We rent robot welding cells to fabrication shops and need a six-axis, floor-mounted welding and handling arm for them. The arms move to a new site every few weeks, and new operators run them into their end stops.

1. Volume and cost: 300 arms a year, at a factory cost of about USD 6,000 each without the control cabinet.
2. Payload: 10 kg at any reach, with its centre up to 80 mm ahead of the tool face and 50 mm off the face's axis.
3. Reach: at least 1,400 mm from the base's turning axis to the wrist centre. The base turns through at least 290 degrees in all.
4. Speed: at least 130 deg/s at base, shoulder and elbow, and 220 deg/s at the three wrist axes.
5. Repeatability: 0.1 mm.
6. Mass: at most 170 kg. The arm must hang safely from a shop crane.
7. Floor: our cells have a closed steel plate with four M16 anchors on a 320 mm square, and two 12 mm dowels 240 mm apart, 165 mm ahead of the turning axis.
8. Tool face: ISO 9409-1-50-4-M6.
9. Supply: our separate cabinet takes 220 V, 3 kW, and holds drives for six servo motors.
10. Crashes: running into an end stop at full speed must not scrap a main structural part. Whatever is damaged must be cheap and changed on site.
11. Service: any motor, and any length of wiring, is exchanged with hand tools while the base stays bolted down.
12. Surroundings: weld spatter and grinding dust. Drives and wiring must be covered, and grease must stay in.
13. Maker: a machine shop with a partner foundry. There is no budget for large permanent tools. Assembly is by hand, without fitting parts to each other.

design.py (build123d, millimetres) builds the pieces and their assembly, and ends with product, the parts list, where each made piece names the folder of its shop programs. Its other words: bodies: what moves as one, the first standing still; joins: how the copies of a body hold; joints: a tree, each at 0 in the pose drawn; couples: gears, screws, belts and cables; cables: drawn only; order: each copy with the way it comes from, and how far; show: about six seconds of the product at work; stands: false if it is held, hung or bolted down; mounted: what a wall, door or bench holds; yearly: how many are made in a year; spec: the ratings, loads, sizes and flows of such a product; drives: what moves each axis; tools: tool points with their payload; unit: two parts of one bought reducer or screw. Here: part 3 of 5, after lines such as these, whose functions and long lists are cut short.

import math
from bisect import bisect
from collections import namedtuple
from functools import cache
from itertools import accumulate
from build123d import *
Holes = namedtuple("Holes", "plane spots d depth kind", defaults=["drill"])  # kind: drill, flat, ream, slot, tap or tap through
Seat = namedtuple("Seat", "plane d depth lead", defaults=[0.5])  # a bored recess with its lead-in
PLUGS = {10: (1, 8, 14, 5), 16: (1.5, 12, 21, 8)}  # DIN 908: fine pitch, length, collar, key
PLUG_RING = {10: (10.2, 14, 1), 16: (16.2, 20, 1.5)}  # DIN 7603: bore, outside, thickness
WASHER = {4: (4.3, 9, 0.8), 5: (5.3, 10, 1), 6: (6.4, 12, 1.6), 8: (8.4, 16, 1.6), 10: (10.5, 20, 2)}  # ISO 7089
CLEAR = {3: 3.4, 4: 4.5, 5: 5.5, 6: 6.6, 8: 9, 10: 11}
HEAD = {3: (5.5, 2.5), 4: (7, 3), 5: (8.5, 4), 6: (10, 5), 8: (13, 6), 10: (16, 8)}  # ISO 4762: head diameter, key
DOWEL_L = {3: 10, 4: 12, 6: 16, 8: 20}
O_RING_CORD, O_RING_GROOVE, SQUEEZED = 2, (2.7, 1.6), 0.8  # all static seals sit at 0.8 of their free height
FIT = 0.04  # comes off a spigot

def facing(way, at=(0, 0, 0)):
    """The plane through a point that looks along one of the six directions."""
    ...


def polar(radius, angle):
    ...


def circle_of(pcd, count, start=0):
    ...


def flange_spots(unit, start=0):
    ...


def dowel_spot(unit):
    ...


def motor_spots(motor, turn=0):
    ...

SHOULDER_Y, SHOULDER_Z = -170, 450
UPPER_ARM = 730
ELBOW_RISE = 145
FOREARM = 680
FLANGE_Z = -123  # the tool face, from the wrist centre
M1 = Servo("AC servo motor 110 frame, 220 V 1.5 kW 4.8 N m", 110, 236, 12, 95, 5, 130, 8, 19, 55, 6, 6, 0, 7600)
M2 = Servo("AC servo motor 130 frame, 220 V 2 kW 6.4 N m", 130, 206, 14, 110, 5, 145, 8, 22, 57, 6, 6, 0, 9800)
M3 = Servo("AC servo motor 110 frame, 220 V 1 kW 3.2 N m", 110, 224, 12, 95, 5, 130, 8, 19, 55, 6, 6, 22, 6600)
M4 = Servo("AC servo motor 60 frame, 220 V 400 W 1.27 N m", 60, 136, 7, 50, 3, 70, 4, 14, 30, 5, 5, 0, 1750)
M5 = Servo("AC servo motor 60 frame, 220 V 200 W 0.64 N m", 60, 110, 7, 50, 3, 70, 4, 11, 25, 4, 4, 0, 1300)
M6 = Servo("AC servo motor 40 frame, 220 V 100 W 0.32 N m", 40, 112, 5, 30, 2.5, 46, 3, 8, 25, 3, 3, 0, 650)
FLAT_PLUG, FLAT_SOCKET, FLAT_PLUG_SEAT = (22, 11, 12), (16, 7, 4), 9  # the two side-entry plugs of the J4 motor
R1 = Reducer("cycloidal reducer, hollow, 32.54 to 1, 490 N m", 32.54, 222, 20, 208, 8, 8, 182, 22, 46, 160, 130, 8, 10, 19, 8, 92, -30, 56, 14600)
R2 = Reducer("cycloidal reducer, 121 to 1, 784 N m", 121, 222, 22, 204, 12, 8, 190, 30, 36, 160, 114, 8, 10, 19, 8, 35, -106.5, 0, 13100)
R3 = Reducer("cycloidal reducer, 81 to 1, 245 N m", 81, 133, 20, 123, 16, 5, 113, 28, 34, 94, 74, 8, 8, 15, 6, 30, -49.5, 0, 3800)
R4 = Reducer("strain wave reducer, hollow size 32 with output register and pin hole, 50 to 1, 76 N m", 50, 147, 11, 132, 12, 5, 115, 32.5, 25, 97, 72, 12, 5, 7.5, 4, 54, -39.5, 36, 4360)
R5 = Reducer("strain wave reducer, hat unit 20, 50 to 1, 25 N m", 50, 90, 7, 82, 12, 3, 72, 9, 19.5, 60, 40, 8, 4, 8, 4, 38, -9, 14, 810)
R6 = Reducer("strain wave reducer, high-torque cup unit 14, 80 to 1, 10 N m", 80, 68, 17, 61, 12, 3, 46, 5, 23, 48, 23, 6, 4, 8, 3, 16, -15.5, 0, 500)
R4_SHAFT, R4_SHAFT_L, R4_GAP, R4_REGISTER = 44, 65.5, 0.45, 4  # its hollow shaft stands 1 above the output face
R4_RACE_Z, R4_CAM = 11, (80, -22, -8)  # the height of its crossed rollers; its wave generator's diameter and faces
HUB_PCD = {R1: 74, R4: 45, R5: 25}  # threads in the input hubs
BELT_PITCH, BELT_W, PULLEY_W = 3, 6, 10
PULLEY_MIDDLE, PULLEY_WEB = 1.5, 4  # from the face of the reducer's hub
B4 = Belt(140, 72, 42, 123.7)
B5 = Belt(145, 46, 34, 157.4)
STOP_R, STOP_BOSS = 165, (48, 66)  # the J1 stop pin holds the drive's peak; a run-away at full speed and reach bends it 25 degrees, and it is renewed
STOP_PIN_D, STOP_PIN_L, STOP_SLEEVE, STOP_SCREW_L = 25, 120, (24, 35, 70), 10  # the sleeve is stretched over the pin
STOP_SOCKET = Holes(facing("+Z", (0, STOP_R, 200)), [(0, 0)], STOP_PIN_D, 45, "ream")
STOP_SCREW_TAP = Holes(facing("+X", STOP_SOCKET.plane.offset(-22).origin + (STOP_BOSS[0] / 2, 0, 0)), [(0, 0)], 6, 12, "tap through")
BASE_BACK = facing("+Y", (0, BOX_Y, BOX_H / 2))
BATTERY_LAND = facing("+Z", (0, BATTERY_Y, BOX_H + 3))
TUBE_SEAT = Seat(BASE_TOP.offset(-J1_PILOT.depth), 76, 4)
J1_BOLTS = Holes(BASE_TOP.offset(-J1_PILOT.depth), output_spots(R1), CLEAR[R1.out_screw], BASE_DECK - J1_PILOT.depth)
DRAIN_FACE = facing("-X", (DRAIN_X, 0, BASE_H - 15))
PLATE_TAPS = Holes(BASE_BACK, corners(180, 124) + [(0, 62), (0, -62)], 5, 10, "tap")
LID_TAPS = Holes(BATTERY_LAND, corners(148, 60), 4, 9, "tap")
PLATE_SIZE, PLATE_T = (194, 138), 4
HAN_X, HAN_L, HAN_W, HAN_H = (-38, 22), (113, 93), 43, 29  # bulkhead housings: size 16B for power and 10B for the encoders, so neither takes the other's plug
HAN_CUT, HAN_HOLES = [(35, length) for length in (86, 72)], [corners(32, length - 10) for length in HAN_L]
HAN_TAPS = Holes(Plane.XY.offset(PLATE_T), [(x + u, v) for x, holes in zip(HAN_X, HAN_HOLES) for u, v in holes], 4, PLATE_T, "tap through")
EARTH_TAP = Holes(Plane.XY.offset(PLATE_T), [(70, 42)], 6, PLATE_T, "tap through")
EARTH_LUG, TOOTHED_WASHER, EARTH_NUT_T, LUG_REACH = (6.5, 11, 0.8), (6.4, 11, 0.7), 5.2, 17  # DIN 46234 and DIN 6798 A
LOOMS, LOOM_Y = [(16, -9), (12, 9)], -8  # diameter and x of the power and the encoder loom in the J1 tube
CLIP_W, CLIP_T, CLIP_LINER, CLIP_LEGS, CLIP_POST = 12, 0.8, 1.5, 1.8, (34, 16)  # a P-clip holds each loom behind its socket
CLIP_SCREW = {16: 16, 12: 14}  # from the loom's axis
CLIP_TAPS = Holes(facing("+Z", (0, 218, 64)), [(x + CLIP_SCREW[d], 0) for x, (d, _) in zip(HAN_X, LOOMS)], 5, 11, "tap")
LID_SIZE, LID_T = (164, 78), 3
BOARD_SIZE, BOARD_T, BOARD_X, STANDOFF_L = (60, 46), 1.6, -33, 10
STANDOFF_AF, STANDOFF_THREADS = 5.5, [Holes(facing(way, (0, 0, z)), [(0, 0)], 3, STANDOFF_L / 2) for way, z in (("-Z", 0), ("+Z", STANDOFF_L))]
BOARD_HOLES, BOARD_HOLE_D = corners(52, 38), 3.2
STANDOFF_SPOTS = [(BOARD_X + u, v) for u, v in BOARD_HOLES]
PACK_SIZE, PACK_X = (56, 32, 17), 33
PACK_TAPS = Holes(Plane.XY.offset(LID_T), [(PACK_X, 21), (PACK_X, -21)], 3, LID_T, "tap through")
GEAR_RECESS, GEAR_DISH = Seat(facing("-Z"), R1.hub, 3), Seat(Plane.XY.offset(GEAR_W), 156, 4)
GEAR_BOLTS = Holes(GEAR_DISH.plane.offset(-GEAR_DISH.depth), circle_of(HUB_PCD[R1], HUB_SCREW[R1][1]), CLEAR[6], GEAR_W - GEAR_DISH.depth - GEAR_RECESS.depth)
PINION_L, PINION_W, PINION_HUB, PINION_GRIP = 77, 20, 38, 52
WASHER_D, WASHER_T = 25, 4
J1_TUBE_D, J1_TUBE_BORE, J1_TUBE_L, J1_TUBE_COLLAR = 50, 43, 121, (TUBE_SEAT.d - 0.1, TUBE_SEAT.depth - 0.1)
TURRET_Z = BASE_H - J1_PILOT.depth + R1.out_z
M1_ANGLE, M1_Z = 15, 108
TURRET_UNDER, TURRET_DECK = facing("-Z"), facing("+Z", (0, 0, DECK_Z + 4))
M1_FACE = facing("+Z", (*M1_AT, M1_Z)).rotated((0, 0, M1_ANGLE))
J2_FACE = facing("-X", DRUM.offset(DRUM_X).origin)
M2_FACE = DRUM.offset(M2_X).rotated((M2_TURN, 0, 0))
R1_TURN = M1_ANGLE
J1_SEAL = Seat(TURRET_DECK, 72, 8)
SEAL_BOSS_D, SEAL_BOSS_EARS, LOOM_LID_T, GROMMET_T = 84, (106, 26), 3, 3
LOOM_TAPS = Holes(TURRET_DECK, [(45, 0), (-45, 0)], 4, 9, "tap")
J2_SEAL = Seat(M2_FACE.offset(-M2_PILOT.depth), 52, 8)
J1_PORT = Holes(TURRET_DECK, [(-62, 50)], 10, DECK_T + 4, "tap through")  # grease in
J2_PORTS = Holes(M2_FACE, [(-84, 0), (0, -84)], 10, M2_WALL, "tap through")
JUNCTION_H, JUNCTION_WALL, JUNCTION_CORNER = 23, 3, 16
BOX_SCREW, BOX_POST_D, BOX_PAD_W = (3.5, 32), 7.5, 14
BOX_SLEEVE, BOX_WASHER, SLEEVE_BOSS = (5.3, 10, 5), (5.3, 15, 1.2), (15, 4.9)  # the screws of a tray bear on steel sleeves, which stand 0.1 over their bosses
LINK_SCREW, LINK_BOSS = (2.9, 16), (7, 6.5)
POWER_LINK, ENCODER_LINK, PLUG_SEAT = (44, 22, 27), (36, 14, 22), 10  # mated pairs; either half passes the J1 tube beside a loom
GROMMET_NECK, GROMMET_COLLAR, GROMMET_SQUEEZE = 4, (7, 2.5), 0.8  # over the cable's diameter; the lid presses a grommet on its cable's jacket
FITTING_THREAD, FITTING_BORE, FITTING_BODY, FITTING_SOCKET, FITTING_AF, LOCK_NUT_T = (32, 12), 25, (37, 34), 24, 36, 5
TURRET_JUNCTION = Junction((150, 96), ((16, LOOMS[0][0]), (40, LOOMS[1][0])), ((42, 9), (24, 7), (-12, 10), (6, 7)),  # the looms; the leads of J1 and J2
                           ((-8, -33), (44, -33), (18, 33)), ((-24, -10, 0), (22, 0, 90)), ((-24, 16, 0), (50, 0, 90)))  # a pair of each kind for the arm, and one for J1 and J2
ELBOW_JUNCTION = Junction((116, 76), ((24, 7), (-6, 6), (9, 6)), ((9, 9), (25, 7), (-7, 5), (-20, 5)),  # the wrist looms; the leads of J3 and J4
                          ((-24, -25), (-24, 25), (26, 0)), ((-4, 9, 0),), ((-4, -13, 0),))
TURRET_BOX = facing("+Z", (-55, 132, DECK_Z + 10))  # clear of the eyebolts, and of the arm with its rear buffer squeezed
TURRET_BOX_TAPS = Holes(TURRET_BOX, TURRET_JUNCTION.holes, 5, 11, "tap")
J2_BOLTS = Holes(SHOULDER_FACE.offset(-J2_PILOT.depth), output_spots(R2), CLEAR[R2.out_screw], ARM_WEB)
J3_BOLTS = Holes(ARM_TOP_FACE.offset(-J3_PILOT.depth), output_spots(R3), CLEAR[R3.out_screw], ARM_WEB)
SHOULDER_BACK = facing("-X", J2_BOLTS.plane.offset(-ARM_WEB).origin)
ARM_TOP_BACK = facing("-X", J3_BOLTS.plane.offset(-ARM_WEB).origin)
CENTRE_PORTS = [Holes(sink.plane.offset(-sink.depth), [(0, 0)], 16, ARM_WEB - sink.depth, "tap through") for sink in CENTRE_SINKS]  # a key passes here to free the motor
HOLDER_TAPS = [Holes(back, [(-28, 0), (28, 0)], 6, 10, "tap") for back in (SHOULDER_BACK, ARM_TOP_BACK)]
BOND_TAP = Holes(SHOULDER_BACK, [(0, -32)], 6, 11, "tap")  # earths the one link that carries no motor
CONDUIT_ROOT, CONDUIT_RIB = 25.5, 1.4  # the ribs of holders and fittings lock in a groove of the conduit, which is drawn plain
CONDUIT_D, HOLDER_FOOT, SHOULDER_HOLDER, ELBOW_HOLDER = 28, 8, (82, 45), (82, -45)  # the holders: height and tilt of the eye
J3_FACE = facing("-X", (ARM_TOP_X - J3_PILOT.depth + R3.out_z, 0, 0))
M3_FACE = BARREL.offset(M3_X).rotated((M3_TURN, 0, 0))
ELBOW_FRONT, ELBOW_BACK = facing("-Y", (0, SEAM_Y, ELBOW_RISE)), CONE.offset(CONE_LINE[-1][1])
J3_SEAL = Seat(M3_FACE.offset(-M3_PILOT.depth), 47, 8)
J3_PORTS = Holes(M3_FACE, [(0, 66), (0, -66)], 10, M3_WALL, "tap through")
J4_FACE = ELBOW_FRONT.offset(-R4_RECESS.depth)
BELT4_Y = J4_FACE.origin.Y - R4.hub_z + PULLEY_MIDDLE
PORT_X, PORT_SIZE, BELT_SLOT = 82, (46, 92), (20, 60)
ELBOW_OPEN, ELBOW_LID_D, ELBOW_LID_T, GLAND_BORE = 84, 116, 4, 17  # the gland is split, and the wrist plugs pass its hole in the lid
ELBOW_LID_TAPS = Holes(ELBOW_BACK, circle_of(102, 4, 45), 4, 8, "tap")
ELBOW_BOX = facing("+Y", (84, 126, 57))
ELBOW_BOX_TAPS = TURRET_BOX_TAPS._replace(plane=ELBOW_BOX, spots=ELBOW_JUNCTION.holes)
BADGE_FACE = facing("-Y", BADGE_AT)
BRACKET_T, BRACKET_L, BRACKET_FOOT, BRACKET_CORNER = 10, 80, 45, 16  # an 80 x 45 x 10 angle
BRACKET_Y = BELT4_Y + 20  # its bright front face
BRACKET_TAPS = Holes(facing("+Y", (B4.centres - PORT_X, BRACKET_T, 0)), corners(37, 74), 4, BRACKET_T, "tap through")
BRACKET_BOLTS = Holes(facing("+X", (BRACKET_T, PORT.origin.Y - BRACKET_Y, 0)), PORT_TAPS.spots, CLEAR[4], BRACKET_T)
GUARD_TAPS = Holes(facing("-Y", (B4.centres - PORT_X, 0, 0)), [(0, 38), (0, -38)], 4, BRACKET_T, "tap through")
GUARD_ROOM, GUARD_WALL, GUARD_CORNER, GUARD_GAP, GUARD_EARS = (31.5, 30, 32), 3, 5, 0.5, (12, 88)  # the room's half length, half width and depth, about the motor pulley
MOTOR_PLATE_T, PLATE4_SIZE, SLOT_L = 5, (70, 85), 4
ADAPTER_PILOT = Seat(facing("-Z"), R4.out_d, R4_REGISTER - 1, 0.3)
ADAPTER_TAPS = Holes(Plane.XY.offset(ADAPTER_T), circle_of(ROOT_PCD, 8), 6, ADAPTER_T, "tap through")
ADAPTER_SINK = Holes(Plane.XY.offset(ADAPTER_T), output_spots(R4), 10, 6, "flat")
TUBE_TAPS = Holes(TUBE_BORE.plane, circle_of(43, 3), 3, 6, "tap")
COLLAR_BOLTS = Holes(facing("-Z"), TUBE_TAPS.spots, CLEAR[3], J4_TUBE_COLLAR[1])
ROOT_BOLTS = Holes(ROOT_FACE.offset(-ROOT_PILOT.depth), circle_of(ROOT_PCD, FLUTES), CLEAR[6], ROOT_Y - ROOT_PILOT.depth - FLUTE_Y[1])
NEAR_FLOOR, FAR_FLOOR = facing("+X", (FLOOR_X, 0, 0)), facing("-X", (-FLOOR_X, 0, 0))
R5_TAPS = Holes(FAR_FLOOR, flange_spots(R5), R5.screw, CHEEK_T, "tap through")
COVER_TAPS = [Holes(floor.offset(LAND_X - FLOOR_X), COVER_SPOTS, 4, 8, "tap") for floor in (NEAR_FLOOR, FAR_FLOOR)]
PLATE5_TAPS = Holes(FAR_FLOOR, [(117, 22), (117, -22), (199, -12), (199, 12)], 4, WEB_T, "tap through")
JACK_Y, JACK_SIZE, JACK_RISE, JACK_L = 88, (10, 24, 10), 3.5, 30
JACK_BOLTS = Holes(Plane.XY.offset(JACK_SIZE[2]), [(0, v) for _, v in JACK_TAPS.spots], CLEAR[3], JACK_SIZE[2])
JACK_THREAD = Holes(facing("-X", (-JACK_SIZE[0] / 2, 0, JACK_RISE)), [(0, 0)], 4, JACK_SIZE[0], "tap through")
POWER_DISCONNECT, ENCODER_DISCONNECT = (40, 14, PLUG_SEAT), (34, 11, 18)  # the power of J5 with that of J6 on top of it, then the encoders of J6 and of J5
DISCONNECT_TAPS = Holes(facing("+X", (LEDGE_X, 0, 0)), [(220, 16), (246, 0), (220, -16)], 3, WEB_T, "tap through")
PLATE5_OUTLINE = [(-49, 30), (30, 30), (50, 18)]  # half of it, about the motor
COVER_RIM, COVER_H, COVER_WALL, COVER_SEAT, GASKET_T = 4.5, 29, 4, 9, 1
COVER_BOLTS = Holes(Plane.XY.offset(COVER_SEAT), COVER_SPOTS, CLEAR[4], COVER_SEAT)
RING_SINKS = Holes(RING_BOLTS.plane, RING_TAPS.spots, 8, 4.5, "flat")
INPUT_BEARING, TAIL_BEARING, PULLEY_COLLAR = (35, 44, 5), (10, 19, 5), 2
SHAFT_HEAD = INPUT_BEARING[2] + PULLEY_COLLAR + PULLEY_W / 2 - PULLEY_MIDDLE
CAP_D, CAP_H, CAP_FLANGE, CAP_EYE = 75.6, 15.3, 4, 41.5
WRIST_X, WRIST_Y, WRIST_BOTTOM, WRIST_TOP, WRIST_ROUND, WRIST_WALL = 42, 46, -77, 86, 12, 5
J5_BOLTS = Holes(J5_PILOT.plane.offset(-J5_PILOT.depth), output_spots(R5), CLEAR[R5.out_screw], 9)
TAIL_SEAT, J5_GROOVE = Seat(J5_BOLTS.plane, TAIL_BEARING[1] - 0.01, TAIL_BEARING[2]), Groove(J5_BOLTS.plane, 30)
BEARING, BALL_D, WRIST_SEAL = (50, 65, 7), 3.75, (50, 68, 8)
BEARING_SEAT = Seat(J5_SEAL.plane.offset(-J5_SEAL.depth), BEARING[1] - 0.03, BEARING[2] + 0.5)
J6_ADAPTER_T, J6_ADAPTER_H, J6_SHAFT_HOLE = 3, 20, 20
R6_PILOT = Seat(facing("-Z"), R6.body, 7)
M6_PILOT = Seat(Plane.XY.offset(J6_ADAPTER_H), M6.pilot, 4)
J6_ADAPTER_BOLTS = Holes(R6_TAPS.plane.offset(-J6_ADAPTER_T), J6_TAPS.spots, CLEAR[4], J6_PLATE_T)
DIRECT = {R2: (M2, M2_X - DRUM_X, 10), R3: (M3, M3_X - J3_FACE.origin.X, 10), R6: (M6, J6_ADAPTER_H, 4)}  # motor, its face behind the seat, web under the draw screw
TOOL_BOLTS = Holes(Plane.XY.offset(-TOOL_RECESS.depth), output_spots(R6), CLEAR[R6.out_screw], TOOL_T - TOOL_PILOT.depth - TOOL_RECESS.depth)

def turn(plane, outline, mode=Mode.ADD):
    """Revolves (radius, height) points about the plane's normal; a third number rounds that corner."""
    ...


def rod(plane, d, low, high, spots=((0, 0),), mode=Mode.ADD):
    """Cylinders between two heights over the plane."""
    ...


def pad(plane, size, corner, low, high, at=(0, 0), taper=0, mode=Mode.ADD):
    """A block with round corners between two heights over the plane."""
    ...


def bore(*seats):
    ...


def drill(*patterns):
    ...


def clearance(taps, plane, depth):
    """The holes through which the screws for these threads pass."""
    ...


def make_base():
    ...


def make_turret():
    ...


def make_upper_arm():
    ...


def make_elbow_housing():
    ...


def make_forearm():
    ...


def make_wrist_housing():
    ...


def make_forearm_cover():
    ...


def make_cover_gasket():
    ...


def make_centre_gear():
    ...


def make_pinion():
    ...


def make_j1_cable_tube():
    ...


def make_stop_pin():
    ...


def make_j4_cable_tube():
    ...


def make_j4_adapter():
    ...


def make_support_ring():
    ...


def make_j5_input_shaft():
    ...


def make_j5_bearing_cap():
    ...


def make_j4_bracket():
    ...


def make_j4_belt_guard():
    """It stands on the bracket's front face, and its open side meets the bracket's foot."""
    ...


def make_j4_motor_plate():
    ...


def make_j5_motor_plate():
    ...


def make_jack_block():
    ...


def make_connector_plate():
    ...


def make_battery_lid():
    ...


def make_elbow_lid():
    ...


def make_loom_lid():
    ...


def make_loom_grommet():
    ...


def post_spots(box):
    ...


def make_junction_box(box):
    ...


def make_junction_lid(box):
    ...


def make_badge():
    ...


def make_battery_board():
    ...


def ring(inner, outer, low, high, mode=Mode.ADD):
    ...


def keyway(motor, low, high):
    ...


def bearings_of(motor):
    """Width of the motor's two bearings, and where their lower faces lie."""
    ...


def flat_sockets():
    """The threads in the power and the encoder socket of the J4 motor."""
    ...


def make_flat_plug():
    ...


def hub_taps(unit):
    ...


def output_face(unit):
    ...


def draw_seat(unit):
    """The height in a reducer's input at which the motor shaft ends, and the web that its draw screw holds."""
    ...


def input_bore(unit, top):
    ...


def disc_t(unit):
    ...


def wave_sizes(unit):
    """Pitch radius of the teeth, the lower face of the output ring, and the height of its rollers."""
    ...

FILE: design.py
def make_wave_output(unit):
    (teeth, low, race), r, inner = wave_sizes(unit), (unit.out_d - FIT) / 2, unit.bore / 2 + 3.5
    with BuildPart() as output:
        turn(Plane.XY, [(inner, unit.out_z), (r - 0.5, unit.out_z), (r, unit.out_z - 0.5), (r, race + 2.6), (r - 2.6, race), (r, race - 2.6), (r, low),
                        (teeth - 0.2, low), (teeth - 0.2, 3 - unit.depth), (teeth - 1.2, 3 - unit.depth), (teeth - 1.2, low), (inner, low)])  # with the flexible cup
        output_face(unit)
    return output.part


def make_wave_generator(unit):
    teeth, low, _ = wave_sizes(unit)
    top = unit.out_z - 1 if unit.bore else sum(draw_seat(unit))
    with BuildPart() as generator:
        rod(Plane.XY, unit.hub - FIT if unit.bore else unit.hub, unit.hub_z, 3.5 - unit.depth)
        rod(Plane.XY, 2 * teeth - 2.8, 3 - unit.depth, 3 - unit.depth + 0.22 * (unit.out_z + unit.depth))
        rod(Plane.XY, unit.bore + 6.4 if unit.bore else unit.hub - FIT, 0, top)
        rod(Plane.XY, unit.bore + 6.4 if unit.bore else unit.hub - FIT, unit.hub_z, 0)
        input_bore(unit, top)
    return generator.part


def make_hollow_housing():
    r, (cam, low, high) = R4.out_d / 2 + R4_GAP, R4_CAM
    with BuildPart() as housing:
        rod(Plane.XY, R4.body, -R4.depth, R4.out_z - R4_REGISTER)
        chamfer(housing.edges().filter_by(GeomType.CIRCLE), 0.8)
        rod(Plane.XY, R4.od, 0, R4.flange)
        drill(Holes(Plane.XY.offset(R4.flange), flange_spots(R4), CLEAR[R4.screw], R4.flange))
        ring(R4.body / 2 - 0.4, R4.body / 2 + 1, -0.8 * R4.depth, 0.5 - 0.8 * R4.depth, Mode.SUBTRACT)  # joint of the input cover
        rod(Plane.XY, 0.07 * R4.body, -R4.depth, 2 - R4.depth, circle_of(0.86 * R4.body, 6, 45), Mode.SUBTRACT)  # and its sunk screws
        turn(Plane.XY, [(0, 2), (r, 2), (r, R4_RACE_Z - 2.8), (r - 2.8, R4_RACE_Z), (r, R4_RACE_Z + 2.8), (r, R4.out_z), (0, R4.out_z)], Mode.SUBTRACT)  # with the crossed rollers
        rod(Plane.XY, R4_SHAFT + 2 * R4_GAP, -R4.depth, R4.out_z, mode=Mode.SUBTRACT)
        rod(Plane.XY, cam + 2 * R4_GAP, low - 0.3, high + 0.3, mode=Mode.SUBTRACT)
    return housing.part


def make_hollow_output():
    r = (R4.out_d - FIT) / 2
    with BuildPart() as output:
        rod(Plane.XY, 2 * r, 2.3, R4.out_z)
        chamfer(output.edges().filter_by(GeomType.CIRCLE), 0.5)
        turn(Plane.XY, [(r + 1, R4_RACE_Z - 3.6), (r - 2.6, R4_RACE_Z), (r + 1, R4_RACE_Z + 3.6)], Mode.SUBTRACT)
        output_face(R4)
        rod(Plane.XY, R4_SHAFT + 5, R4.out_z - 1, R4.out_z, mode=Mode.SUBTRACT)  # seat of the shaft's seal
        rod(Plane.XY, R4_SHAFT + 2 * R4_GAP, 0, R4.out_z, mode=Mode.SUBTRACT)
    return output.part


def make_hollow_shaft():
    with BuildPart() as shaft:
        rod(Plane.XY, R4_SHAFT, R4.hub_z, R4.hub_z + R4_SHAFT_L)
        rod(Plane.XY, R4.hub, R4.hub_z, -R4.depth - 0.4)
        rod(Plane.XY, *R4_CAM)
        input_bore(R4, R4.hub_z + R4_SHAFT_L)
        chamfer(shaft.faces().sort_by(Axis.Z)[-1].edges(), 0.5)
    return shaft.part


# Belts and pulleys, bought

def pitch_r(teeth):
    return teeth * BELT_PITCH / (2 * math.pi)


def make_belt(belt):
    """The driven pulley is at the origin and the driver on +x."""
    r1, r2, land, back = pitch_r(belt.driven), pitch_r(belt.driver), 0.38, 0.8
    a = math.asin((r1 - r2) / belt.centres)
    wrap, run = r1 * (math.pi / 2 + a), belt.centres * math.cos(a)

    def point(s, h):  # s along the upper half, from the back of the driven pulley; h outside the pitch line
        t = math.pi - min(s, wrap) / r1 - max(s - wrap - run, 0) / r2
        along, r = min(max(s - wrap, 0), run), r1 + h
        if s > wrap + run:
            return belt.centres + (r2 + h) * math.cos(t), (r2 + h) * math.sin(t)
        return r * math.cos(t) + along * math.cos(a), r * math.sin(t) - along * math.sin(a)

    half = wrap + run + r2 * (math.pi / 2 - a)
    tooth = [(-1, 0), (-0.5, 1.05), (0.5, 1.05), (1, 0)]
    upper = [point(s, -land - depth) for k in range(belt.teeth // 2 + 1) for u, depth in tooth if 0 < (s := k * 2 * half / belt.teeth + u) < half]
    with BuildPart() as loop:
        with BuildSketch(Plane.XY.offset(-BELT_W / 2)):
            with BuildLine():
                p, q = point(wrap, back), point(wrap + run, back)
                ThreePointArc(p, point(0, back), (p[0], -p[1]))
                ThreePointArc(q, point(half, back), (q[0], -q[1]))
                Line(p, q)
                Line((p[0], -p[1]), (q[0], -q[1]))
            make_face()
            add(Face(Wire.make_polygon([(x, -y) for x, y in upper] + upper[::-1])), mode=Mode.SUBTRACT)
        extrude(amount=BELT_W)
    return loop.part


def toothed_rim(teeth, middle, start):
    r, step = pitch_r(teeth) - 0.38, 360 / teeth
    outline = [polar(r - depth, start + k * step + math.degrees(u / r)) for k in range(teeth) for u, depth in ((-1.1, 0), (-0.7, 1.28), (0.7, 1.28), (1.1, 0))]
    extrude(Plane.XY.offset(middle - PULLEY_W / 2) * Face(Wire.make_polygon(outline)), PULLEY_W, dir=(0, 0, 1))


def make_driven_pulley(belt, unit, spigot, collar=0):
    taps, top = hub_taps(unit), PULLEY_MIDDLE + PULLEY_W / 2
    with BuildPart() as pulley:
        toothed_rim(belt.driven, PULLEY_MIDDLE, 0)
        rod(Plane.XY, unit.hub, top - PULLEY_W - collar, 0)
        rod(Plane.XY, spigot, -PULLEY_W, 0, mode=Mode.SUBTRACT)
        rod(Plane.XY, HUB_PCD[unit] + HEAD[taps.d][0] + 2, PULLEY_WEB, top, mode=Mode.SUBTRACT)
        rod(Plane.XY, unit.bore, 0, top, mode=Mode.SUBTRACT)
        drill(clearance(taps, Plane.XY.offset(top), top))
    return pulley.part


def make_motor_pulley(belt, motor, middle):
    low, web = motor.reach - 14, motor.reach + 3
    with BuildPart() as pulley:
        toothed_rim(belt.driver, middle, belt.teeth % 2 * 180 / belt.driver)
        for side in (1, -1):  # flanges
            rod(Plane.XY, 2 * pitch_r(belt.driver) + 3.7, middle + side * (PULLEY_W / 2 - 1.2), middle + side * PULLEY_W / 2)
        rod(Plane.XY, motor.shaft + 11, low, middle)
        bore(Seat(facing("-Z", (0, 0, low)), motor.shaft, motor.reach - low), Seat(Plane.XY.offset(middle + PULLEY_W / 2), 1.5 * pitch_r(belt.driver), middle + PULLEY_W / 2 - web))
        keyway(motor, low, motor.reach)
        drill(Holes(Plane.XY.offset(web), [(0, 0)], CLEAR[motor.end_screw], 3), Holes(Plane.XY.offset(web), circle_of(pitch_r(belt.driver), 4, 45), 0.3 * motor.shaft, 2.5))
    return pulley.part


# Other bought parts

@cache
def make_cap_screw(size, length):
    head, key = HEAD[size]
    with BuildPart() as screw:
        turn(Plane.XY, [(0, -length), (0.38 * size, -length), (size / 2, 0.12 * size - length), (size / 2, 0), (head / 2, 0), (head / 2, 0.9 * size), (head / 2 - 0.1 * size, size), (0, size)])
        with BuildSketch(Plane.XY.offset(size)):
            RegularPolygon(key / 2, 6, major_radius=False)
        extrude(amount=-0.55 * size, mode=Mode.SUBTRACT)
    return screw.part


def make_set_screw(size, length):
    with BuildPart() as screw:
        turn(Plane.XY, [(0, -length), (0.38 * size, -length), (size / 2, 0.12 * size - length), (size / 2, 0), (0, 0)])
        with BuildSketch():
            RegularPolygon(size / 4, 6, major_radius=False)
        extrude(amount=-0.6 * size, mode=Mode.SUBTRACT)
    return screw.part


def make_tapping_screw(d, length):
    head, high = 0.95 * d, 0.83 * d
    with BuildPart() as screw:
        turn(Plane.XY, [(0, -length), (0.1 * d, -length), (d / 2, 0.8 * d - length), (d / 2, 0), (head, 0), (head, high, 0.4 * d), (0, high)])
        for size in ((d, d / 4), (d / 4, d)):  # cross recess
            pad(Plane.XY, size, 0.2, 0.3 * high, high, mode=Mode.SUBTRACT)
    return screw.part


@cache
def make_dowel(d):
    with BuildPart() as dowel:
        rod(Plane.XY, d, 0, DOWEL_L[d])
        chamfer(dowel.edges().filter_by(GeomType.CIRCLE), d / 10)
    return dowel.part


def make_washer(inner, outer, t):
    with BuildPart() as washer:
        ring(inner / 2, outer / 2, 0, t)
    return washer.part


@cache
def make_o_ring(inner):
    with BuildPart() as o_ring:
        Torus((inner + O_RING_CORD) / 2, O_RING_CORD / 2)
    return o_ring.part


def hexagon(flats, height, mode=Mode.ADD):
    with BuildSketch() as outline:
        RegularPolygon(flats / 2, 6, major_radius=False)
    extrude(outline.sketch, height, mode=mode)


def make_nut(d, flats, t):
    with BuildPart() as nut:
        turn(Plane.XY, [(d / 2, 0), (flats / 2, 0), (0.6 * flats, 0.6), (0.6 * flats, t - 0.6), (flats / 2, t), (d / 2, t)])
        hexagon(flats, t, Mode.INTERSECT)
    return nut.part


def make_toothed_washer():  # as pressed flat
    inner, outer, t = TOOTHED_WASHER
    with BuildPart() as washer:
        ring(inner / 2, outer / 2, 0, t)
        with PolarLocations(outer / 2, 12):
            Box(2.4, 0.4, 2 * t, mode=Mode.SUBTRACT)
    return washer.part


def make_earth_lug():
    inner, outer, t = EARTH_LUG
    with BuildPart() as lug:
        pad(Plane.XY, (LUG_REACH - 4, 3.6), 0.5, 0, t, (LUG_REACH / 2 - 2, 0))
        rod(Plane.XY, outer, 0, t)
        rod(facing("+X", (0, 0, 2.4)), 4.5, LUG_REACH - 7, LUG_REACH)  # crimped barrel
        rod(Plane.XY, inner, 0, t, mode=Mode.SUBTRACT)
    return lug.part


def make_lip_seal(d, od, w):
    r, h = d / 2, (od - d) / 2
    rim = [(0.93, 0), (1, 0.1), (1, 0.9), (0.93, 1), (0.76, 1), (0.72, 0.95), (0.72, 0.28)]
    lip = [(0.3, 0.28), (0.25, 0.42), (0.4, 0.6), (0.4, 0.85), (0.3, 0.95), (0.23, 0.95), (0, 0.72), (0.2, 0.28), (0.22, 0)]
    with BuildPart() as seal:
        turn(Plane.XY, [(r + a * h, b * w) for a, b in rim] + [(r + a * w, b * w) for a, b in lip])
    return seal.part


def make_bearing_ring(inner, outer):
    pitch = (BEARING[0] + BEARING[1]) / 4
    with BuildPart() as race:
        ring(inner / 2, outer / 2, 0, BEARING[2])
        chamfer(race.edges().filter_by(GeomType.CIRCLE), 0.3)
        with Locations((0, 0, BEARING[2] / 2)):
            Torus(pitch, 0.52 * BALL_D, mode=Mode.SUBTRACT)
    return race.part


def make_bearing_balls():
    pitch, middle = (BEARING[0] + BEARING[1]) / 4, BEARING[2] / 2
    with BuildPart() as balls:
        ring(pitch - 0.65, pitch + 0.65, middle - 0.75, middle + 2.25)  # cage
        with Locations((0, 0, middle)):
            with PolarLocations(pitch, 28):
                Sphere(BALL_D / 2)
    return balls.part


def make_sealed_inner_ring(d, od, w):
    with BuildPart() as race:
        ring(d / 2, (0.72 * d + 0.28 * od) / 2, 0, w)
        chamfer(race.edges().filter_by(GeomType.CIRCLE).group_by(SortBy.RADIUS)[0], 0.3)
    return race.part


def make_sealed_outer_ring(d, od, w):  # with its balls and both seals
    with BuildPart() as race:
        ring((0.28 * d + 0.72 * od) / 2, od / 2, 0, w)
        chamfer(race.edges().filter_by(GeomType.CIRCLE).group_by(SortBy.RADIUS)[-1], 0.3)
        ring((0.72 * d + 0.28 * od) / 2 + 0.03, od / 2 - 1, 0.3, w - 0.3)
    return race.part


@cache
def make_screw_plug(d):
    pitch, length, collar, key = PLUGS[d]
    with BuildPart() as plug:
        turn(Plane.XY, [(0, -length), (d / 2 - 0.7 * pitch, -length), (d / 2, 0.7 * pitch - length), (d / 2, 0), (collar / 2, 0), (collar / 2, 2.5), (collar / 2 - 0.5, 3), (0, 3)])
        with BuildSketch(Plane.XY.offset(3)):
            RegularPolygon(key / 2, 6, major_radius=False)
        extrude(amount=-5 * pitch, mode=Mode.SUBTRACT)
    return plug.part


def make_buffer(size):
    with BuildPart() as buffer:
        turn(Plane.XY, [(0, -size.stud), (size.thread / 2, -size.stud), (size.thread / 2, 0), (size.d / 2, 0), (size.d / 2, size.h, size.d / 8), (0, size.h)])
    return buffer.part


def make_disconnect(length, width, height):
    with BuildPart() as plug:
        pad(Plane.XY, (length, width - 2), 0.5, 0, height - 2)
        pad(Plane.XY, (0.6 * length, width), 1, 0, height, (0.1 * length, 0))  # socket half
        pad(Plane.XY, (0.3 * length, 5), 0.5, height - 2, height - 0.2, (-0.28 * length, 0))  # latch
        rod(Plane.XY, 6.5, PLUG_SEAT, height + 1, mode=Mode.SUBTRACT)
        rod(Plane.XY, CLEAR[3], 0, PLUG_SEAT, mode=Mode.SUBTRACT)
    return plug.part


def make_base_socket(index):
    length, cut, pin, side = HAN_L[index], HAN_CUT[index], (2.5, 1.6)[index], (-1, 1)[index]
    pins = [(u, v) for u in (-10.5, -3.5, 3.5, 10.5) for v in range(-28, 29, 8)], [(u, v) for u in range(-10, 11, 4) for v in range(-21, 22, 7)]
    with BuildPart() as socket:
        pad(Plane.XY, (HAN_W, length), 5, 0, 4)
        pad(Plane.XY, (HAN_W - 2, length - 20), 5, 4, HAN_H)
        pad(Plane.XY, (cut[0] - 1, cut[1] - 2), 3, -18, 0)  # contact insert
        pad(Plane.XY, (HAN_W - 9, length - 30), 2, HAN_H - 14, HAN_H, mode=Mode.SUBTRACT)
        rod(Plane.XY, pin, HAN_H - 14, HAN_H - 4, pins[index])
        pad(Plane.XY, (5, length - 34), 1.5, 14, HAN_H + 8, (side * HAN_W / 2, 0))  # locking lever, away from the other socket
        drill(Holes(Plane.XY.offset(4), HAN_HOLES[index], CLEAR[4], 4))
    return socket.part


def clip_axis(d):
    return d / 2 + CLIP_LINER + CLIP_T


def make_clip_band(d):
    middle, end, upper, bend = clip_axis(d), CLIP_SCREW[d] + 6, CLIP_LEGS - CLIP_T / 2, 1.5 + CLIP_T / 2
    r = middle - CLIP_T / 2
    fall = math.degrees(math.asin((middle - upper - bend) / (r + bend)))
    knee = polar(r + bend, fall)[0]
    with BuildPart() as band:
        with BuildLine(Plane.XZ) as path:
            Line((end, CLIP_T / 2), (0, CLIP_T / 2))
            CenterArc((0, middle), r, -90, -270 - fall)
            CenterArc((knee, upper + bend), bend, 180 - fall, 90 + fall)
            Line((knee, upper), (end, upper))
        with BuildSketch(facing("-X", (end, 0, CLIP_T / 2))):
            Rectangle(CLIP_W, CLIP_T)
        sweep(path=path.line)
        rod(Plane.XY, WASHER[5][0], 0, CLIP_LEGS, [(CLIP_SCREW[d], 0)], Mode.SUBTRACT)
    return band.part


def make_clip_liner(d):
    with BuildPart() as liner:
        with BuildSketch(Plane.YZ) as channel:  # it grips the band's edges
            with Locations((0, -0.8)):
                Rectangle(CLIP_W + 2.4, CLIP_T + CLIP_LINER + 0.8, align=(Align.CENTER, Align.MIN))
            with Locations((0, CLIP_T / 2)):
                Rectangle(CLIP_W + 0.1, CLIP_T + 0.1, mode=Mode.SUBTRACT)
            with Locations((0, -0.5)):
                Rectangle(CLIP_W - 4, 1.2, mode=Mode.SUBTRACT)
        revolve(channel.sketch, Axis((0, 0, clip_axis(d)), (0, 1, 0)), 289)
        split(bisect_by=Plane.XY)
    return liner.part


def make_battery_pack():
    length, width, height = PACK_SIZE
    with BuildPart() as pack:
        pad(Plane.XY, (length, width), 2, 0, height / 2)
        rod(facing("+X", (0, 0, height - 7.5)), 14.5, 3 - length / 2, length / 2 - 3, [(-7.5, 0), (7.5, 0)])
        pad(Plane.XY, (10, width + 19), 4, 0, 3)  # ears
        drill(Holes(Plane.XY.offset(3), [(0, v) for _, v in PACK_TAPS.spots], CLEAR[3], 3))
    return pack.part


@cache
def make_standoff():
    with BuildPart() as standoff:
        Cylinder(0.59 * STANDOFF_AF, STANDOFF_L, align=(Align.CENTER, Align.CENTER, Align.MIN))
        chamfer(standoff.edges().filter_by(GeomType.CIRCLE), 0.08 * STANDOFF_AF)
        with BuildSketch():
            RegularPolygon(STANDOFF_AF / 2, 6, major_radius=False, rotation=30)
        extrude(amount=STANDOFF_L, mode=Mode.INTERSECT)
        drill(*STANDOFF_THREADS)
    return standoff.part


def fitting_body(length):
    """Thread, hexagon and round body of the gland and of the conduit fittings."""
    (thread, stud), r = FITTING_THREAD, FITTING_BODY[0] / 2
    hexagon(FITTING_AF, 6)
    turn(Plane.XY, [(0, -stud), (thread / 2, -stud), (thread / 2, 8), (r, 8), (r, length, 3), (0, length)])


def make_gland():  # its halves and its slit insert are drawn as one
    with BuildPart() as gland:
        fitting_body(24)
        rod(Plane.XY, GLAND_BORE, -FITTING_THREAD[1], FITTING_BODY[1], mode=Mode.SUBTRACT)
    return gland.part


def make_conduit_fitting():
    length = FITTING_BODY[1]
    with BuildPart() as fitting:
        fitting_body(length)
        bore(Seat(Plane.XY.offset(length), CONDUIT_D + 0.4, FITTING_SOCKET))
        rod(Plane.XY, FITTING_BORE, -FITTING_THREAD[1], length, mode=Mode.SUBTRACT)
        for z in (length - 8, length - 12):  # locking claws
            ring(CONDUIT_ROOT / 2, CONDUIT_D / 2 + 1, z, z + CONDUIT_RIB)
    return fitting.part


def make_entry_grommet(d):
    """It lies in a wall whose outside is z = 0."""
    (wide, t), wall = GROMMET_COLLAR, JUNCTION_WALL + 0.3
    with BuildPart() as grommet:
        ring(d / 2, (d + wide) / 2, -wall - t, t)
        ring((d + GROMMET_NECK) / 2, d + wide, -wall, 0, Mode.SUBTRACT)
        Box(d + wide, 0.3, 4 * (wall + t), align=(Align.MIN, Align.CENTER, Align.CENTER), mode=Mode.SUBTRACT)  # slit
    return grommet.part

def make_conduit_holder(height, tilt):
    eye = facing("+Y", (0, 0, height)).rotated((tilt, 0, 0))
    with BuildPart() as holder:
        pad(Plane.XY, (70, 14), 6.5, 0, HOLDER_FOOT)
        pad(Plane.XY, (20, 14), 3, 0, height - 8)
        rod(eye, CONDUIT_D + 12, -9, 9)
        rod(eye, CONDUIT_ROOT, -30, 30, mode=Mode.SUBTRACT)
        for side in (1, -1):  # a rib stays in the middle
            rod(eye, CONDUIT_D + 0.4, side * CONDUIT_RIB / 2, side * 30, mode=Mode.SUBTRACT)
        drill(clearance(HOLDER_TAPS[0], Plane.XY.offset(HOLDER_FOOT), HOLDER_FOOT))
    return holder.part


# Places

def flipped(plane):
    return Plane(plane.origin, x_dir=plane.x_dir, z_dir=-plane.z_dir).location


def spots_of(at, holes, lift=0):
    return [at * holes.plane.offset(lift).location * Pos(u, v) for u, v in holes.spots]


def on(at, spots, z=0):
    return [at * Pos(u, v, z) for u, v in spots]


def lifted(places, height):
    return [place * Pos(0, 0, height) for place in places]


def stacked(at, *thicknesses):
    """The places of pieces that lie on each other, and of the one that follows them."""
    return [at * Pos(0, 0, z) for z in accumulate(thicknesses, initial=0)]


def under(at, holes):
    """The places of screws that enter through-holes from their far end."""
    return [place * Rot(180, 0, 0) for place in spots_of(at, holes, -holes.depth)]


AT_BASE = Location()
AT_TURRET = Pos(0, 0, TURRET_Z)
AT_ARM = Pos(0, SHOULDER_Y, SHOULDER_Z)
AT_ELBOW = AT_ARM * Pos(0, 0, UPPER_ARM)
AT_WRIST = AT_ELBOW * Pos(0, -FOREARM, ELBOW_RISE)
AT_LID = BATTERY_LAND.location
AT_BOARD = AT_LID * Pos(BOARD_X, 0, -STANDOFF_L) * Rot(180, 0, 0)
AT_PACK = AT_LID * Pos(PACK_X, 0, 0) * Rot(180, 0, 0)
AT_BRACKET = AT_ELBOW * Pos(PORT_X, BRACKET_Y, ELBOW_RISE)
AT_J6_ADAPTER = AT_WRIST * Pos(0, 0, WRIST_BOTTOM - J6_ADAPTER_T)
AT_R = {R1: AT_TURRET * TURRET_UNDER.location, R2: AT_TURRET * J2_FACE.location, R3: AT_ELBOW * J3_FACE.location, R4: AT_ELBOW * J4_FACE.location,
        R5: AT_WRIST * flipped(FAR_FLOOR.offset(R5.flange)), R6: AT_J6_ADAPTER * R6_PILOT.plane.location}
AT_M = {M1: AT_TURRET * flipped(M1_FACE), M2: AT_TURRET * flipped(M2_FACE), M3: AT_ELBOW * flipped(M3_FACE),
        M4: AT_ELBOW * facing("-Y", (B4.centres, BRACKET_Y + BRACKET_T + MOTOR_PLATE_T, ELBOW_RISE)).location,
        M5: AT_WRIST * FAR_FLOOR.location * Pos(B5.centres, 0), M6: AT_J6_ADAPTER * flipped(M6_PILOT.plane) * Rot(0, 0, -90)}
AT_CASE1 = AT_R[R1] * Rot(0, 0, -R1_TURN)
AT_GEAR = AT_TURRET * Pos(0, 0, -R1.hub_z - GEAR_RECESS.depth) * Rot(0, 0, M1_ANGLE)
AT_PINION = AT_M[M1] * Pos(0, 0, M1.pilot_h + 1)
AT_INPUT = {unit: AT_M[motor] * Pos(0, 0, face) for unit, (motor, face, _) in DIRECT.items()}
AT_SHAFT, AT_CAP = AT_R[R5] * hub_taps(R5).plane.location, AT_R[R5] * facing("-Z").location
AT_PULLEY = {R4: AT_R[R4] * hub_taps(R4).plane.location, R5: AT_SHAFT * Pos(0, 0, SHAFT_HEAD)}
AT_TAIL = AT_WRIST * TAIL_SEAT.plane.offset(-TAIL_SEAT.depth).location
BELT_MIDDLE = {M4: BRACKET_Y + BRACKET_T + MOTOR_PLATE_T - BELT4_Y, M5: R5.flange - R5.hub_z + SHAFT_HEAD + PULLEY_MIDDLE}
AT_ADAPTER = AT_R[R4] * Pos(0, 0, R4.out_z - ADAPTER_PILOT.depth)
AT_TOOL = AT_WRIST * facing("-Z", (0, 0, FLANGE_Z)).location
AT_RING = AT_WRIST * NEAR_FLOOR.location
AT_BEARING = AT_WRIST * BEARING_SEAT.plane.offset(-BEARING_SEAT.depth).location
AT_JACK = AT_WRIST * FAR_FLOOR.location * Pos(JACK_Y, 0)
AT_GASKETS = [AT_WRIST * taps.plane.location for taps in COVER_TAPS[::-1]]  # the far side, then the near one
AT_BOX = {TURRET_JUNCTION: AT_TURRET * TURRET_BOX.offset(JUNCTION_H).location, ELBOW_JUNCTION: AT_ELBOW * ELBOW_BOX.offset(JUNCTION_H).location}  # where tray and lid meet
AT_SLEEVES = spots_of(AT_TURRET, TURRET_BOX_TAPS) + spots_of(AT_ELBOW, ELBOW_BOX_TAPS)
AT_FITTINGS = [at * facing("-X").offset(box.size[0] / 2).location for box, at in AT_BOX.items()]
AT_POWER_LINKS, AT_ENCODER_LINKS = [[at * Pos(x, y, JUNCTION_WALL + LINK_BOSS[1] - JUNCTION_H) * Rot(0, 0, angle) for box, at in AT_BOX.items() for x, y, angle in getattr(box, kind)] for kind in ("power", "encoder")]
ENTRIES = [(box, d, at * facing(way, (x, 0, 0)).offset(box.size[1] / 2).location) for box, at in AT_BOX.items() for way, entries in (("-Y", box.front), ("+Y", box.rear)) for x, d in entries]
AT_CLIPS = on(CLIP_TAPS.plane.location, [(x, 0) for x in HAN_X])
AT_DISCONNECTS = spots_of(AT_WRIST, DISCONNECT_TAPS)
AT_PLATE_SCREWS = spots_of(AT_BRACKET, BRACKET_TAPS, MOTOR_PLATE_T), spots_of(AT_WRIST, PLATE5_TAPS, MOTOR_PLATE_T)
AT_COVERS = lifted(AT_GASKETS, SQUEEZED * GASKET_T)
AT_GROMMET = AT_TURRET * TURRET_DECK.location
AT_LOOM_LID = AT_GROMMET * Pos(0, 0, SQUEEZED * GROMMET_T)
AT_PORTS = [DRAIN_FACE.location, *spots_of(AT_TURRET, J1_PORT), *spots_of(AT_TURRET, J2_PORTS), *spots_of(AT_ELBOW, J3_PORTS)]
AT_CENTRE_PORTS = [AT_ARM * port.plane.location for port in CENTRE_PORTS]
AT_EARTH = spots_of(BASE_BACK.location, EARTH_TAP)
AT_STUD = stacked(under(BASE_BACK.location, EARTH_TAP)[0], TOOTHED_WASHER[2], EARTH_NUT_T, EARTH_LUG[2], EARTH_LUG[2], WASHER[6][2], TOOTHED_WASHER[2])  # one nut locks the stud, a second one the lugs
AT_BOND = stacked(spots_of(AT_ARM, BOND_TAP)[0], EARTH_LUG[2], WASHER[6][2], TOOTHED_WASHER[2])  # on bare metal
AT_LUGS = [AT_STUD[2] * Rot(0, 0, 180), AT_STUD[3] * Rot(0, 0, 90), AT_BOND[0] * Rot(0, 0, -90)]
AT_ELBOW_LID = AT_ELBOW * ELBOW_BACK.location
LARGE = (M1, M2, M3)


def case_screws(unit, at):
    return on(at, flange_spots(unit), unit.flange)


def motor_screws(motor):
    return [place * Rot(180, 0, 0) for place in on(AT_M[motor], motor_spots(motor), -motor.flange)]


def draw_screw(unit):
    return on(AT_INPUT[unit], [(0, 0)], sum(draw_seat(unit)))


def dowel_place(unit):
    return on(AT_R[unit], dowel_spot(unit), unit.out_z - DOWEL_L[unit.dowel] / 2)[0]


def spigot_ring(at, d, z):
    return at * Pos(0, 0, z) * make_o_ring(d - 2 * O_RING_GROOVE[1])


def face_ring(at, groove):
    return at * groove.plane.offset(O_RING_CORD / 2 - O_RING_GROOVE[1]).location * make_o_ring(groove.d - 2 * O_RING_CORD)


def entry_grommets(size):
    return [place * make_entry_grommet(d) for _, d, place in ENTRIES if d == size]


def motor_bearings(motor):
    return [AT_M[motor] * Pos(0, 0, low) for low in bearings_of(motor)[1]]


def main_bearings(unit):
    return [AT_R[unit] * Pos(0, 0, low) for low in (2 - unit.depth, unit.out_z - 21)]


def discs(unit):
    return [AT_R[unit] * Pos(0, 0, 14 - unit.depth + k * (disc_t(unit) + 1)) * Rot(0, 0, 180 * k) for k in range(2)]


SCREWS = {  # body, size, length, places. Medium thread locker holds them, the set screws and the buffers; the earth screws have toothed washers instead, and those of the ABS trays a dry nylon patch
    "connector plate": ("base", 5, 12, spots_of(AT_BASE, PLATE_TAPS, PLATE_T)),
    "base sockets": ("base", 4, 8, spots_of(BASE_BACK.location, HAN_TAPS, 4)),
    "earth": ("base", 6, 25, lifted(AT_EARTH, TOOTHED_WASHER[2])),
    "clips": ("base", 5, 12, spots_of(AT_BASE, CLIP_TAPS, CLIP_LEGS + WASHER[5][2])),
    "battery lid": ("base", 4, 10, spots_of(AT_BASE, LID_TAPS, LID_T)),
    "standoffs": ("base", 3, 6, on(AT_LID, STANDOFF_SPOTS, LID_T)),
    "board": ("base", 3, 6, on(AT_BOARD, BOARD_HOLES, BOARD_T)),
    "pack": ("base", 3, 6, on(AT_PACK, [(0, v) for _, v in PACK_TAPS.spots], 3)),
    "J1 carrier": ("base", 10, 35, under(AT_BASE, J1_BOLTS)),
    "J1 case": ("turret", 8, 35, case_screws(R1, AT_CASE1)),
    "centre gear": ("J1 input", 6, 16, spots_of(AT_GEAR, GEAR_BOLTS)),
    "pinion": ("J1 rotor", 6, 20, on(AT_PINION, [(0, 0)], PINION_GRIP + WASHER_T)),
    "J1 motor": ("turret", 8, 25, motor_screws(M1)),
    "turret box": ("turret", 5, 16, spots_of(AT_TURRET, TURRET_BOX_TAPS, BOX_SLEEVE[2] + BOX_WASHER[2])),
    "loom lid": ("turret", 4, 12, on(AT_LOOM_LID, LOOM_TAPS.spots, LOOM_LID_T)),
    "J2 case": ("turret", 8, 35, case_screws(R2, AT_R[R2])),
    "J2 motor": ("turret", 8, 25, motor_screws(M2)),
    "J2 draw": ("J2 rotor", 6, 20, draw_screw(R2)),
    "J2 carrier": ("upper arm", 10, 35, lifted(under(AT_ARM, J2_BOLTS), WASHER[10][2])),
    "shoulder holder": ("upper arm", 6, 16, spots_of(AT_ARM, HOLDER_TAPS[0], HOLDER_FOOT)),
    "elbow holder": ("upper arm", 6, 16, spots_of(AT_ARM, HOLDER_TAPS[1], HOLDER_FOOT)),
    "bond": ("upper arm", 6, 12, AT_BOND[-1:]),
    "J3 carrier": ("upper arm", 8, 30, lifted(under(AT_ARM, J3_BOLTS), WASHER[8][2])),
    "J3 case": ("elbow", 5, 30, case_screws(R3, AT_R[R3])),
    "J3 motor": ("elbow", 8, 25, motor_screws(M3)),
    "J3 draw": ("J3 rotor", 6, 20, draw_screw(R3)),
    "J4 case": ("elbow", 5, 20, case_screws(R4, AT_R[R4])),
    "J4 pulley": ("J4 input", 4, 8, on(AT_PULLEY[R4], hub_taps(R4).spots, PULLEY_WEB)),
    "bracket": ("elbow", 4, 16, spots_of(AT_BRACKET, BRACKET_BOLTS)),
    "J4 motor": ("elbow", 4, 12, motor_screws(M4)),
    "J4 plate": ("elbow", 4, 12, lifted(AT_PLATE_SCREWS[0], WASHER[4][2])),
    "J4 guard": ("elbow", 4, 10, spots_of(AT_BRACKET, GUARD_TAPS, GUARD_WALL)),
    "J4 shaft": ("J4 rotor", 5, 12, on(AT_M[M4], [(0, 0)], M4.reach + 3)),
    "elbow lid": ("elbow", 4, 10, spots_of(AT_ELBOW, ELBOW_LID_TAPS, ELBOW_LID_T)),
    "elbow box": ("elbow", 5, 16, spots_of(AT_ELBOW, ELBOW_BOX_TAPS, BOX_SLEEVE[2] + BOX_WASHER[2])),
    "J4 plugs": ("elbow", 3, 10, spots_of(AT_M[M4], flat_sockets(), FLAT_PLUG_SEAT - FLAT_SOCKET[2])),
    "J4 adapter": ("forearm", 5, 16, spots_of(AT_ADAPTER, ADAPTER_SINK, -ADAPTER_SINK.depth)),
    "J4 tube": ("forearm", 3, 8, spots_of(AT_ADAPTER, TUBE_TAPS, COLLAR_BOLTS.depth)),
    "forearm": ("forearm", 6, 40, lifted(under(AT_WRIST, ROOT_BOLTS), WASHER[6][2])),
    "J5 case": ("forearm", 3, 20, spots_of(AT_WRIST, R5_TAPS, R5.flange + CAP_FLANGE)),
    "J5 output": ("wrist", 4, 16, under(AT_WRIST, J5_BOLTS)),
    "support ring": ("forearm", 4, 12, spots_of(AT_RING, RING_SINKS, -RING_SINKS.depth)),
    "J5 pulley": ("J5 input", 3, 20, on(AT_PULLEY[R5], hub_taps(R5).spots, PULLEY_WEB)),
    "J5 motor": ("forearm", 4, 12, motor_screws(M5)),
    "J5 plate": ("forearm", 4, 12, lifted(AT_PLATE_SCREWS[1], WASHER[4][2])),
    "J5 shaft": ("J5 rotor", 4, 10, on(AT_M[M5], [(0, 0)], M5.reach + 3)),
    "jack block": ("forearm", 3, 16, spots_of(AT_JACK, JACK_BOLTS)),
    "power disconnects": ("forearm", 3, 30, lifted(AT_DISCONNECTS[:1], 2 * PLUG_SEAT)),
    "encoder disconnects": ("forearm", 3, 16, lifted(AT_DISCONNECTS[1:], PLUG_SEAT)),
    "cover": ("forearm", 4, 16, spots_of(AT_COVERS[0], COVER_BOLTS)),
    "near cover": ("forearm", 4, 16, spots_of(AT_COVERS[1], COVER_BOLTS)),
    "J6 motor": ("wrist", 3, 10, motor_screws(M6)),
    "J6 case": ("wrist", 3, 25, case_screws(R6, AT_R[R6])),
    "J6 adapter": ("wrist", 4, 16, spots_of(AT_J6_ADAPTER, J6_ADAPTER_BOLTS)),
    "J6 draw": ("J6 rotor", 3, 10, draw_screw(R6)),
    "tool flange": ("flange", 4, 16, spots_of(AT_TOOL, TOOL_BOLTS)),
}


def cap_screws(size, length):
    return [place * make_cap_screw(size, length) for _, *kind, places in SCREWS.values() if kind == [size, length] for place in places]


def at_each(places, piece):
    return [place * piece for place in places]


if __name__ == "__main__":
    assembly = Compound(children=[
        AT_BASE * make_base(),  # Base-1
        BASE_BACK.location * make_connector_plate(),  # Connector plate-1
        BASE_BACK.location * Pos(HAN_X[0], 0, PLATE_T) * make_base_socket(0),  # Base socket-1
        BASE_BACK.location * Pos(HAN_X[1], 0, PLATE_T) * make_base_socket(1),  # Encoder socket-1
        AT_CLIPS[0] * make_clip_band(LOOMS[0][0]),  # Power clip band-1
        AT_CLIPS[0] * make_clip_liner(LOOMS[0][0]),  # Power clip liner-1
        AT_CLIPS[1] * make_clip_band(LOOMS[1][0]),  # Encoder clip band-1
        AT_CLIPS[1] * make_clip_liner(LOOMS[1][0]),  # Encoder clip liner-1
        *at_each(spots_of(AT_BASE, CLIP_TAPS, CLIP_LEGS), make_washer(*WASHER[5])),  # Clip washer
        STOP_SOCKET.plane.offset(-STOP_SOCKET.depth).location * make_stop_pin(),  # Stop pin-1
        STOP_SOCKET.plane.location * make_washer(*STOP_SLEEVE),  # Stop sleeve-1
        STOP_SCREW_TAP.plane.offset((STOP_PIN_D - FIT - STOP_BOSS[0]) / 2 + STOP_SCREW_L).location * make_set_screw(STOP_SCREW_TAP.d, STOP_SCREW_L),  # Stop pin screw-1
        *at_each([*AT_EARTH, AT_STUD[0], AT_STUD[5], AT_BOND[2]], make_toothed_washer()),  # Toothed washer
        *at_each(AT_LUGS, make_earth_lug()),  # Earth lug
        *at_each([AT_STUD[4], AT_BOND[1]], make_washer(*WASHER[6])),  # Earth washer
        *at_each([AT_STUD[1], AT_STUD[6]], make_nut(EARTH_TAP.d, 10, EARTH_NUT_T)),  # Earth nut
        AT_LID * make_battery_lid(),  # Battery lid-1
        *at_each(on(AT_LID, STANDOFF_SPOTS, -STANDOFF_L), make_standoff()),  # Standoff
        AT_BOARD * make_battery_board(),  # Battery board-1
        AT_PACK * make_battery_pack(),  # Battery pack-1
        TUBE_SEAT.plane.offset(-TUBE_SEAT.depth).location * make_j1_cable_tube(),  # J1 cable tube-1
        AT_TURRET * make_turret(),  # Turret-1
        AT_GROMMET * make_loom_grommet(),  # Loom grommet-1
        AT_LOOM_LID * make_loom_lid(),  # Loom lid-1
        AT_GEAR * make_centre_gear(),  # Centre gear-1
        AT_PINION * make_pinion(),  # Pinion-1
        AT_PINION * Pos(0, 0, PINION_GRIP) * make_washer(CLEAR[6], WASHER_D, WASHER_T),  # Pinion washer-1
        AT_TURRET * flipped(J1_SEAL.plane) * make_lip_seal(J1_TUBE_D, J1_SEAL.d, J1_SEAL.depth),  # J1 seal-1
        AT_TURRET * flipped(J2_SEAL.plane.offset(-1)) * make_lip_seal(R2.hub, J2_SEAL.d, 7),  # J2 seal-1
        AT_ARM * make_upper_arm(),  # Upper arm-1
        *at_each(under(AT_ARM, J2_BOLTS), make_washer(*WASHER[10])),  # J2 carrier washer
        *at_each(under(AT_ARM, J3_BOLTS), make_washer(*WASHER[8])),  # J3 carrier washer
        *at_each(AT_CENTRE_PORTS, make_washer(*PLUG_RING[16])),  # Centre plug ring
        *at_each(lifted(AT_CENTRE_PORTS, PLUG_RING[16][2]), make_screw_plug(16)),  # Centre plug
        AT_ARM * SHOULDER_BACK.location * make_conduit_holder(*SHOULDER_HOLDER),  # Shoulder conduit holder-1
        AT_ARM * ARM_TOP_BACK.location * make_conduit_holder(*ELBOW_HOLDER),  # Elbow conduit holder-1
        AT_ELBOW * make_elbow_housing(),  # Elbow housing-1
        AT_ELBOW * flipped(J3_SEAL.plane.offset(-1)) * make_lip_seal(R3.hub, J3_SEAL.d, 7),  # J3 seal-1
        AT_ELBOW * BADGE_FACE.location * make_badge(),  # Badge-1
        AT_BRACKET * make_j4_bracket(),  # J4 bracket-1
        AT_BRACKET * GUARD_TAPS.plane.location * make_j4_belt_guard(),  # J4 belt guard-1
        AT_M[M4] * make_j4_motor_plate(),  # J4 motor plate-1
        AT_M[M4] * make_motor_pulley(B4, M4, BELT_MIDDLE[M4]),  # J4 motor pulley-1
        AT_PULLEY[R4] * make_driven_pulley(B4, R4, R4.hub),  # J4 driven pulley-1
        AT_PULLEY[R4] * Pos(0, 0, PULLEY_MIDDLE) * make_belt(B4),  # J4 belt-1
        AT_ELBOW_LID * make_elbow_lid(),  # Elbow lid-1
        AT_ELBOW_LID * Pos(0, 0, ELBOW_LID_T) * make_gland(),  # Cable gland-1
        AT_BOX[TURRET_JUNCTION] * Rot(180, 0, 0) * make_junction_box(TURRET_JUNCTION),  # Turret junction box-1
        AT_BOX[TURRET_JUNCTION] * make_junction_lid(TURRET_JUNCTION),  # Turret junction lid-1
        AT_BOX[ELBOW_JUNCTION] * Rot(180, 0, 0) * make_junction_box(ELBOW_JUNCTION),  # Elbow junction box-1
        AT_BOX[ELBOW_JUNCTION] * make_junction_lid(ELBOW_JUNCTION),  # Elbow junction lid-1
        *at_each([place for box, at in AT_BOX.items() for place in on(at, post_spots(box), JUNCTION_H)], make_tapping_screw(*BOX_SCREW)),  # Box screw
        *at_each(AT_SLEEVES, make_washer(*BOX_SLEEVE)),  # Box sleeve
        *at_each(lifted(AT_SLEEVES, BOX_SLEEVE[2]), make_washer(*BOX_WASHER)),  # Box washer
        *at_each(AT_FITTINGS, make_conduit_fitting()),  # Conduit fitting
        *at_each(lifted([*lifted(AT_FITTINGS, -JUNCTION_WALL - 0.5), AT_ELBOW_LID], -LOCK_NUT_T), make_nut(FITTING_THREAD[0], FITTING_AF, LOCK_NUT_T)),  # Lock nut
        *at_each(AT_POWER_LINKS, make_disconnect(*POWER_LINK)),  # Harness power plug
        *at_each(AT_ENCODER_LINKS, make_disconnect(*ENCODER_LINK)),  # Harness signal plug
        *at_each(lifted(AT_POWER_LINKS + AT_ENCODER_LINKS, PLUG_SEAT), make_tapping_screw(*LINK_SCREW)),  # Plug screw
        *entry_grommets(5),  # Grommet 5 mm
        *entry_grommets(6),  # Grommet 6 mm
        *entry_grommets(7),  # Grommet 7 mm
        *entry_grommets(9),  # Grommet 9 mm
        *entry_grommets(10),  # Grommet 10 mm
        *entry_grommets(12),  # Grommet 12 mm
        *entry_grommets(16),  # Grommet 16 mm
        spots_of(AT_M[M4], flat_sockets(), -FLAT_SOCKET[2])[0] * make_flat_plug(),  # J4 power plug-1
        spots_of(AT_M[M4], flat_sockets(), -FLAT_SOCKET[2])[1] * make_flat_plug(),  # J4 encoder plug-1
        *at_each(AT_PLATE_SCREWS[0] + AT_PLATE_SCREWS[1], make_washer(*WASHER[4])),  # Plate washer
        AT_ADAPTER * make_j4_adapter(),  # J4 adapter-1
        AT_ADAPTER * flipped(ADAPTER_TAPS.plane) * make_j4_cable_tube(),  # J4 cable tube-1
        AT_WRIST * make_forearm(),  # Forearm-1
        *at_each(under(AT_WRIST, ROOT_BOLTS), make_washer(*WASHER[6])),  # Forearm washer
        AT_M[M5] * make_j5_motor_plate(),  # J5 motor plate-1
        AT_JACK * make_jack_block(),  # Jack block-1
        AT_M[M5] * facing("-X", (PLATE5_OUTLINE[0][0] - JACK_L, 0, JACK_RISE)).location * make_set_screw(JACK_THREAD.d, JACK_L),  # Jack screw-1
        AT_M[M5] * make_motor_pulley(B5, M5, BELT_MIDDLE[M5]),  # J5 motor pulley-1
        AT_SHAFT * make_j5_input_shaft(),  # J5 input shaft-1
        AT_CAP * make_j5_bearing_cap(),  # J5 bearing cap-1
        AT_SHAFT * make_sealed_outer_ring(*INPUT_BEARING),  # J5 input bearing outer ring-1
        AT_SHAFT * make_sealed_inner_ring(*INPUT_BEARING),  # J5 input bearing inner ring-1
        AT_TAIL * make_sealed_outer_ring(*TAIL_BEARING),  # J5 tail bearing outer ring-1
        AT_TAIL * make_sealed_inner_ring(*TAIL_BEARING),  # J5 tail bearing inner ring-1
        AT_PULLEY[R5] * make_driven_pulley(B5, R5, INPUT_BEARING[0], PULLEY_COLLAR),  # J5 driven pulley-1
        AT_PULLEY[R5] * Pos(0, 0, PULLEY_MIDDLE) * make_belt(B5),  # J5 belt-1
        *at_each(AT_GASKETS, make_cover_gasket()),  # Cover gasket
        *at_each(AT_COVERS, make_forearm_cover()),  # Forearm cover

        *at_each(stacked(AT_DISCONNECTS[0], PLUG_SEAT), make_disconnect(*POWER_DISCONNECT)),  # Disconnect plug
        *at_each(AT_DISCONNECTS[1:], make_disconnect(*ENCODER_DISCONNECT)),  # Encoder disconnect
        AT_RING * make_support_ring(),  # Support ring-1
        AT_WRIST * make_wrist_housing(),  # Wrist housing-1
        AT_BEARING * make_bearing_ring(59.75, BEARING[1]),  # Wrist bearing outer ring-1
        AT_BEARING * make_bearing_ring(BEARING[0], 55.25),  # Wrist bearing inner ring-1
        AT_BEARING * make_bearing_balls(),  # Wrist bearing balls-1
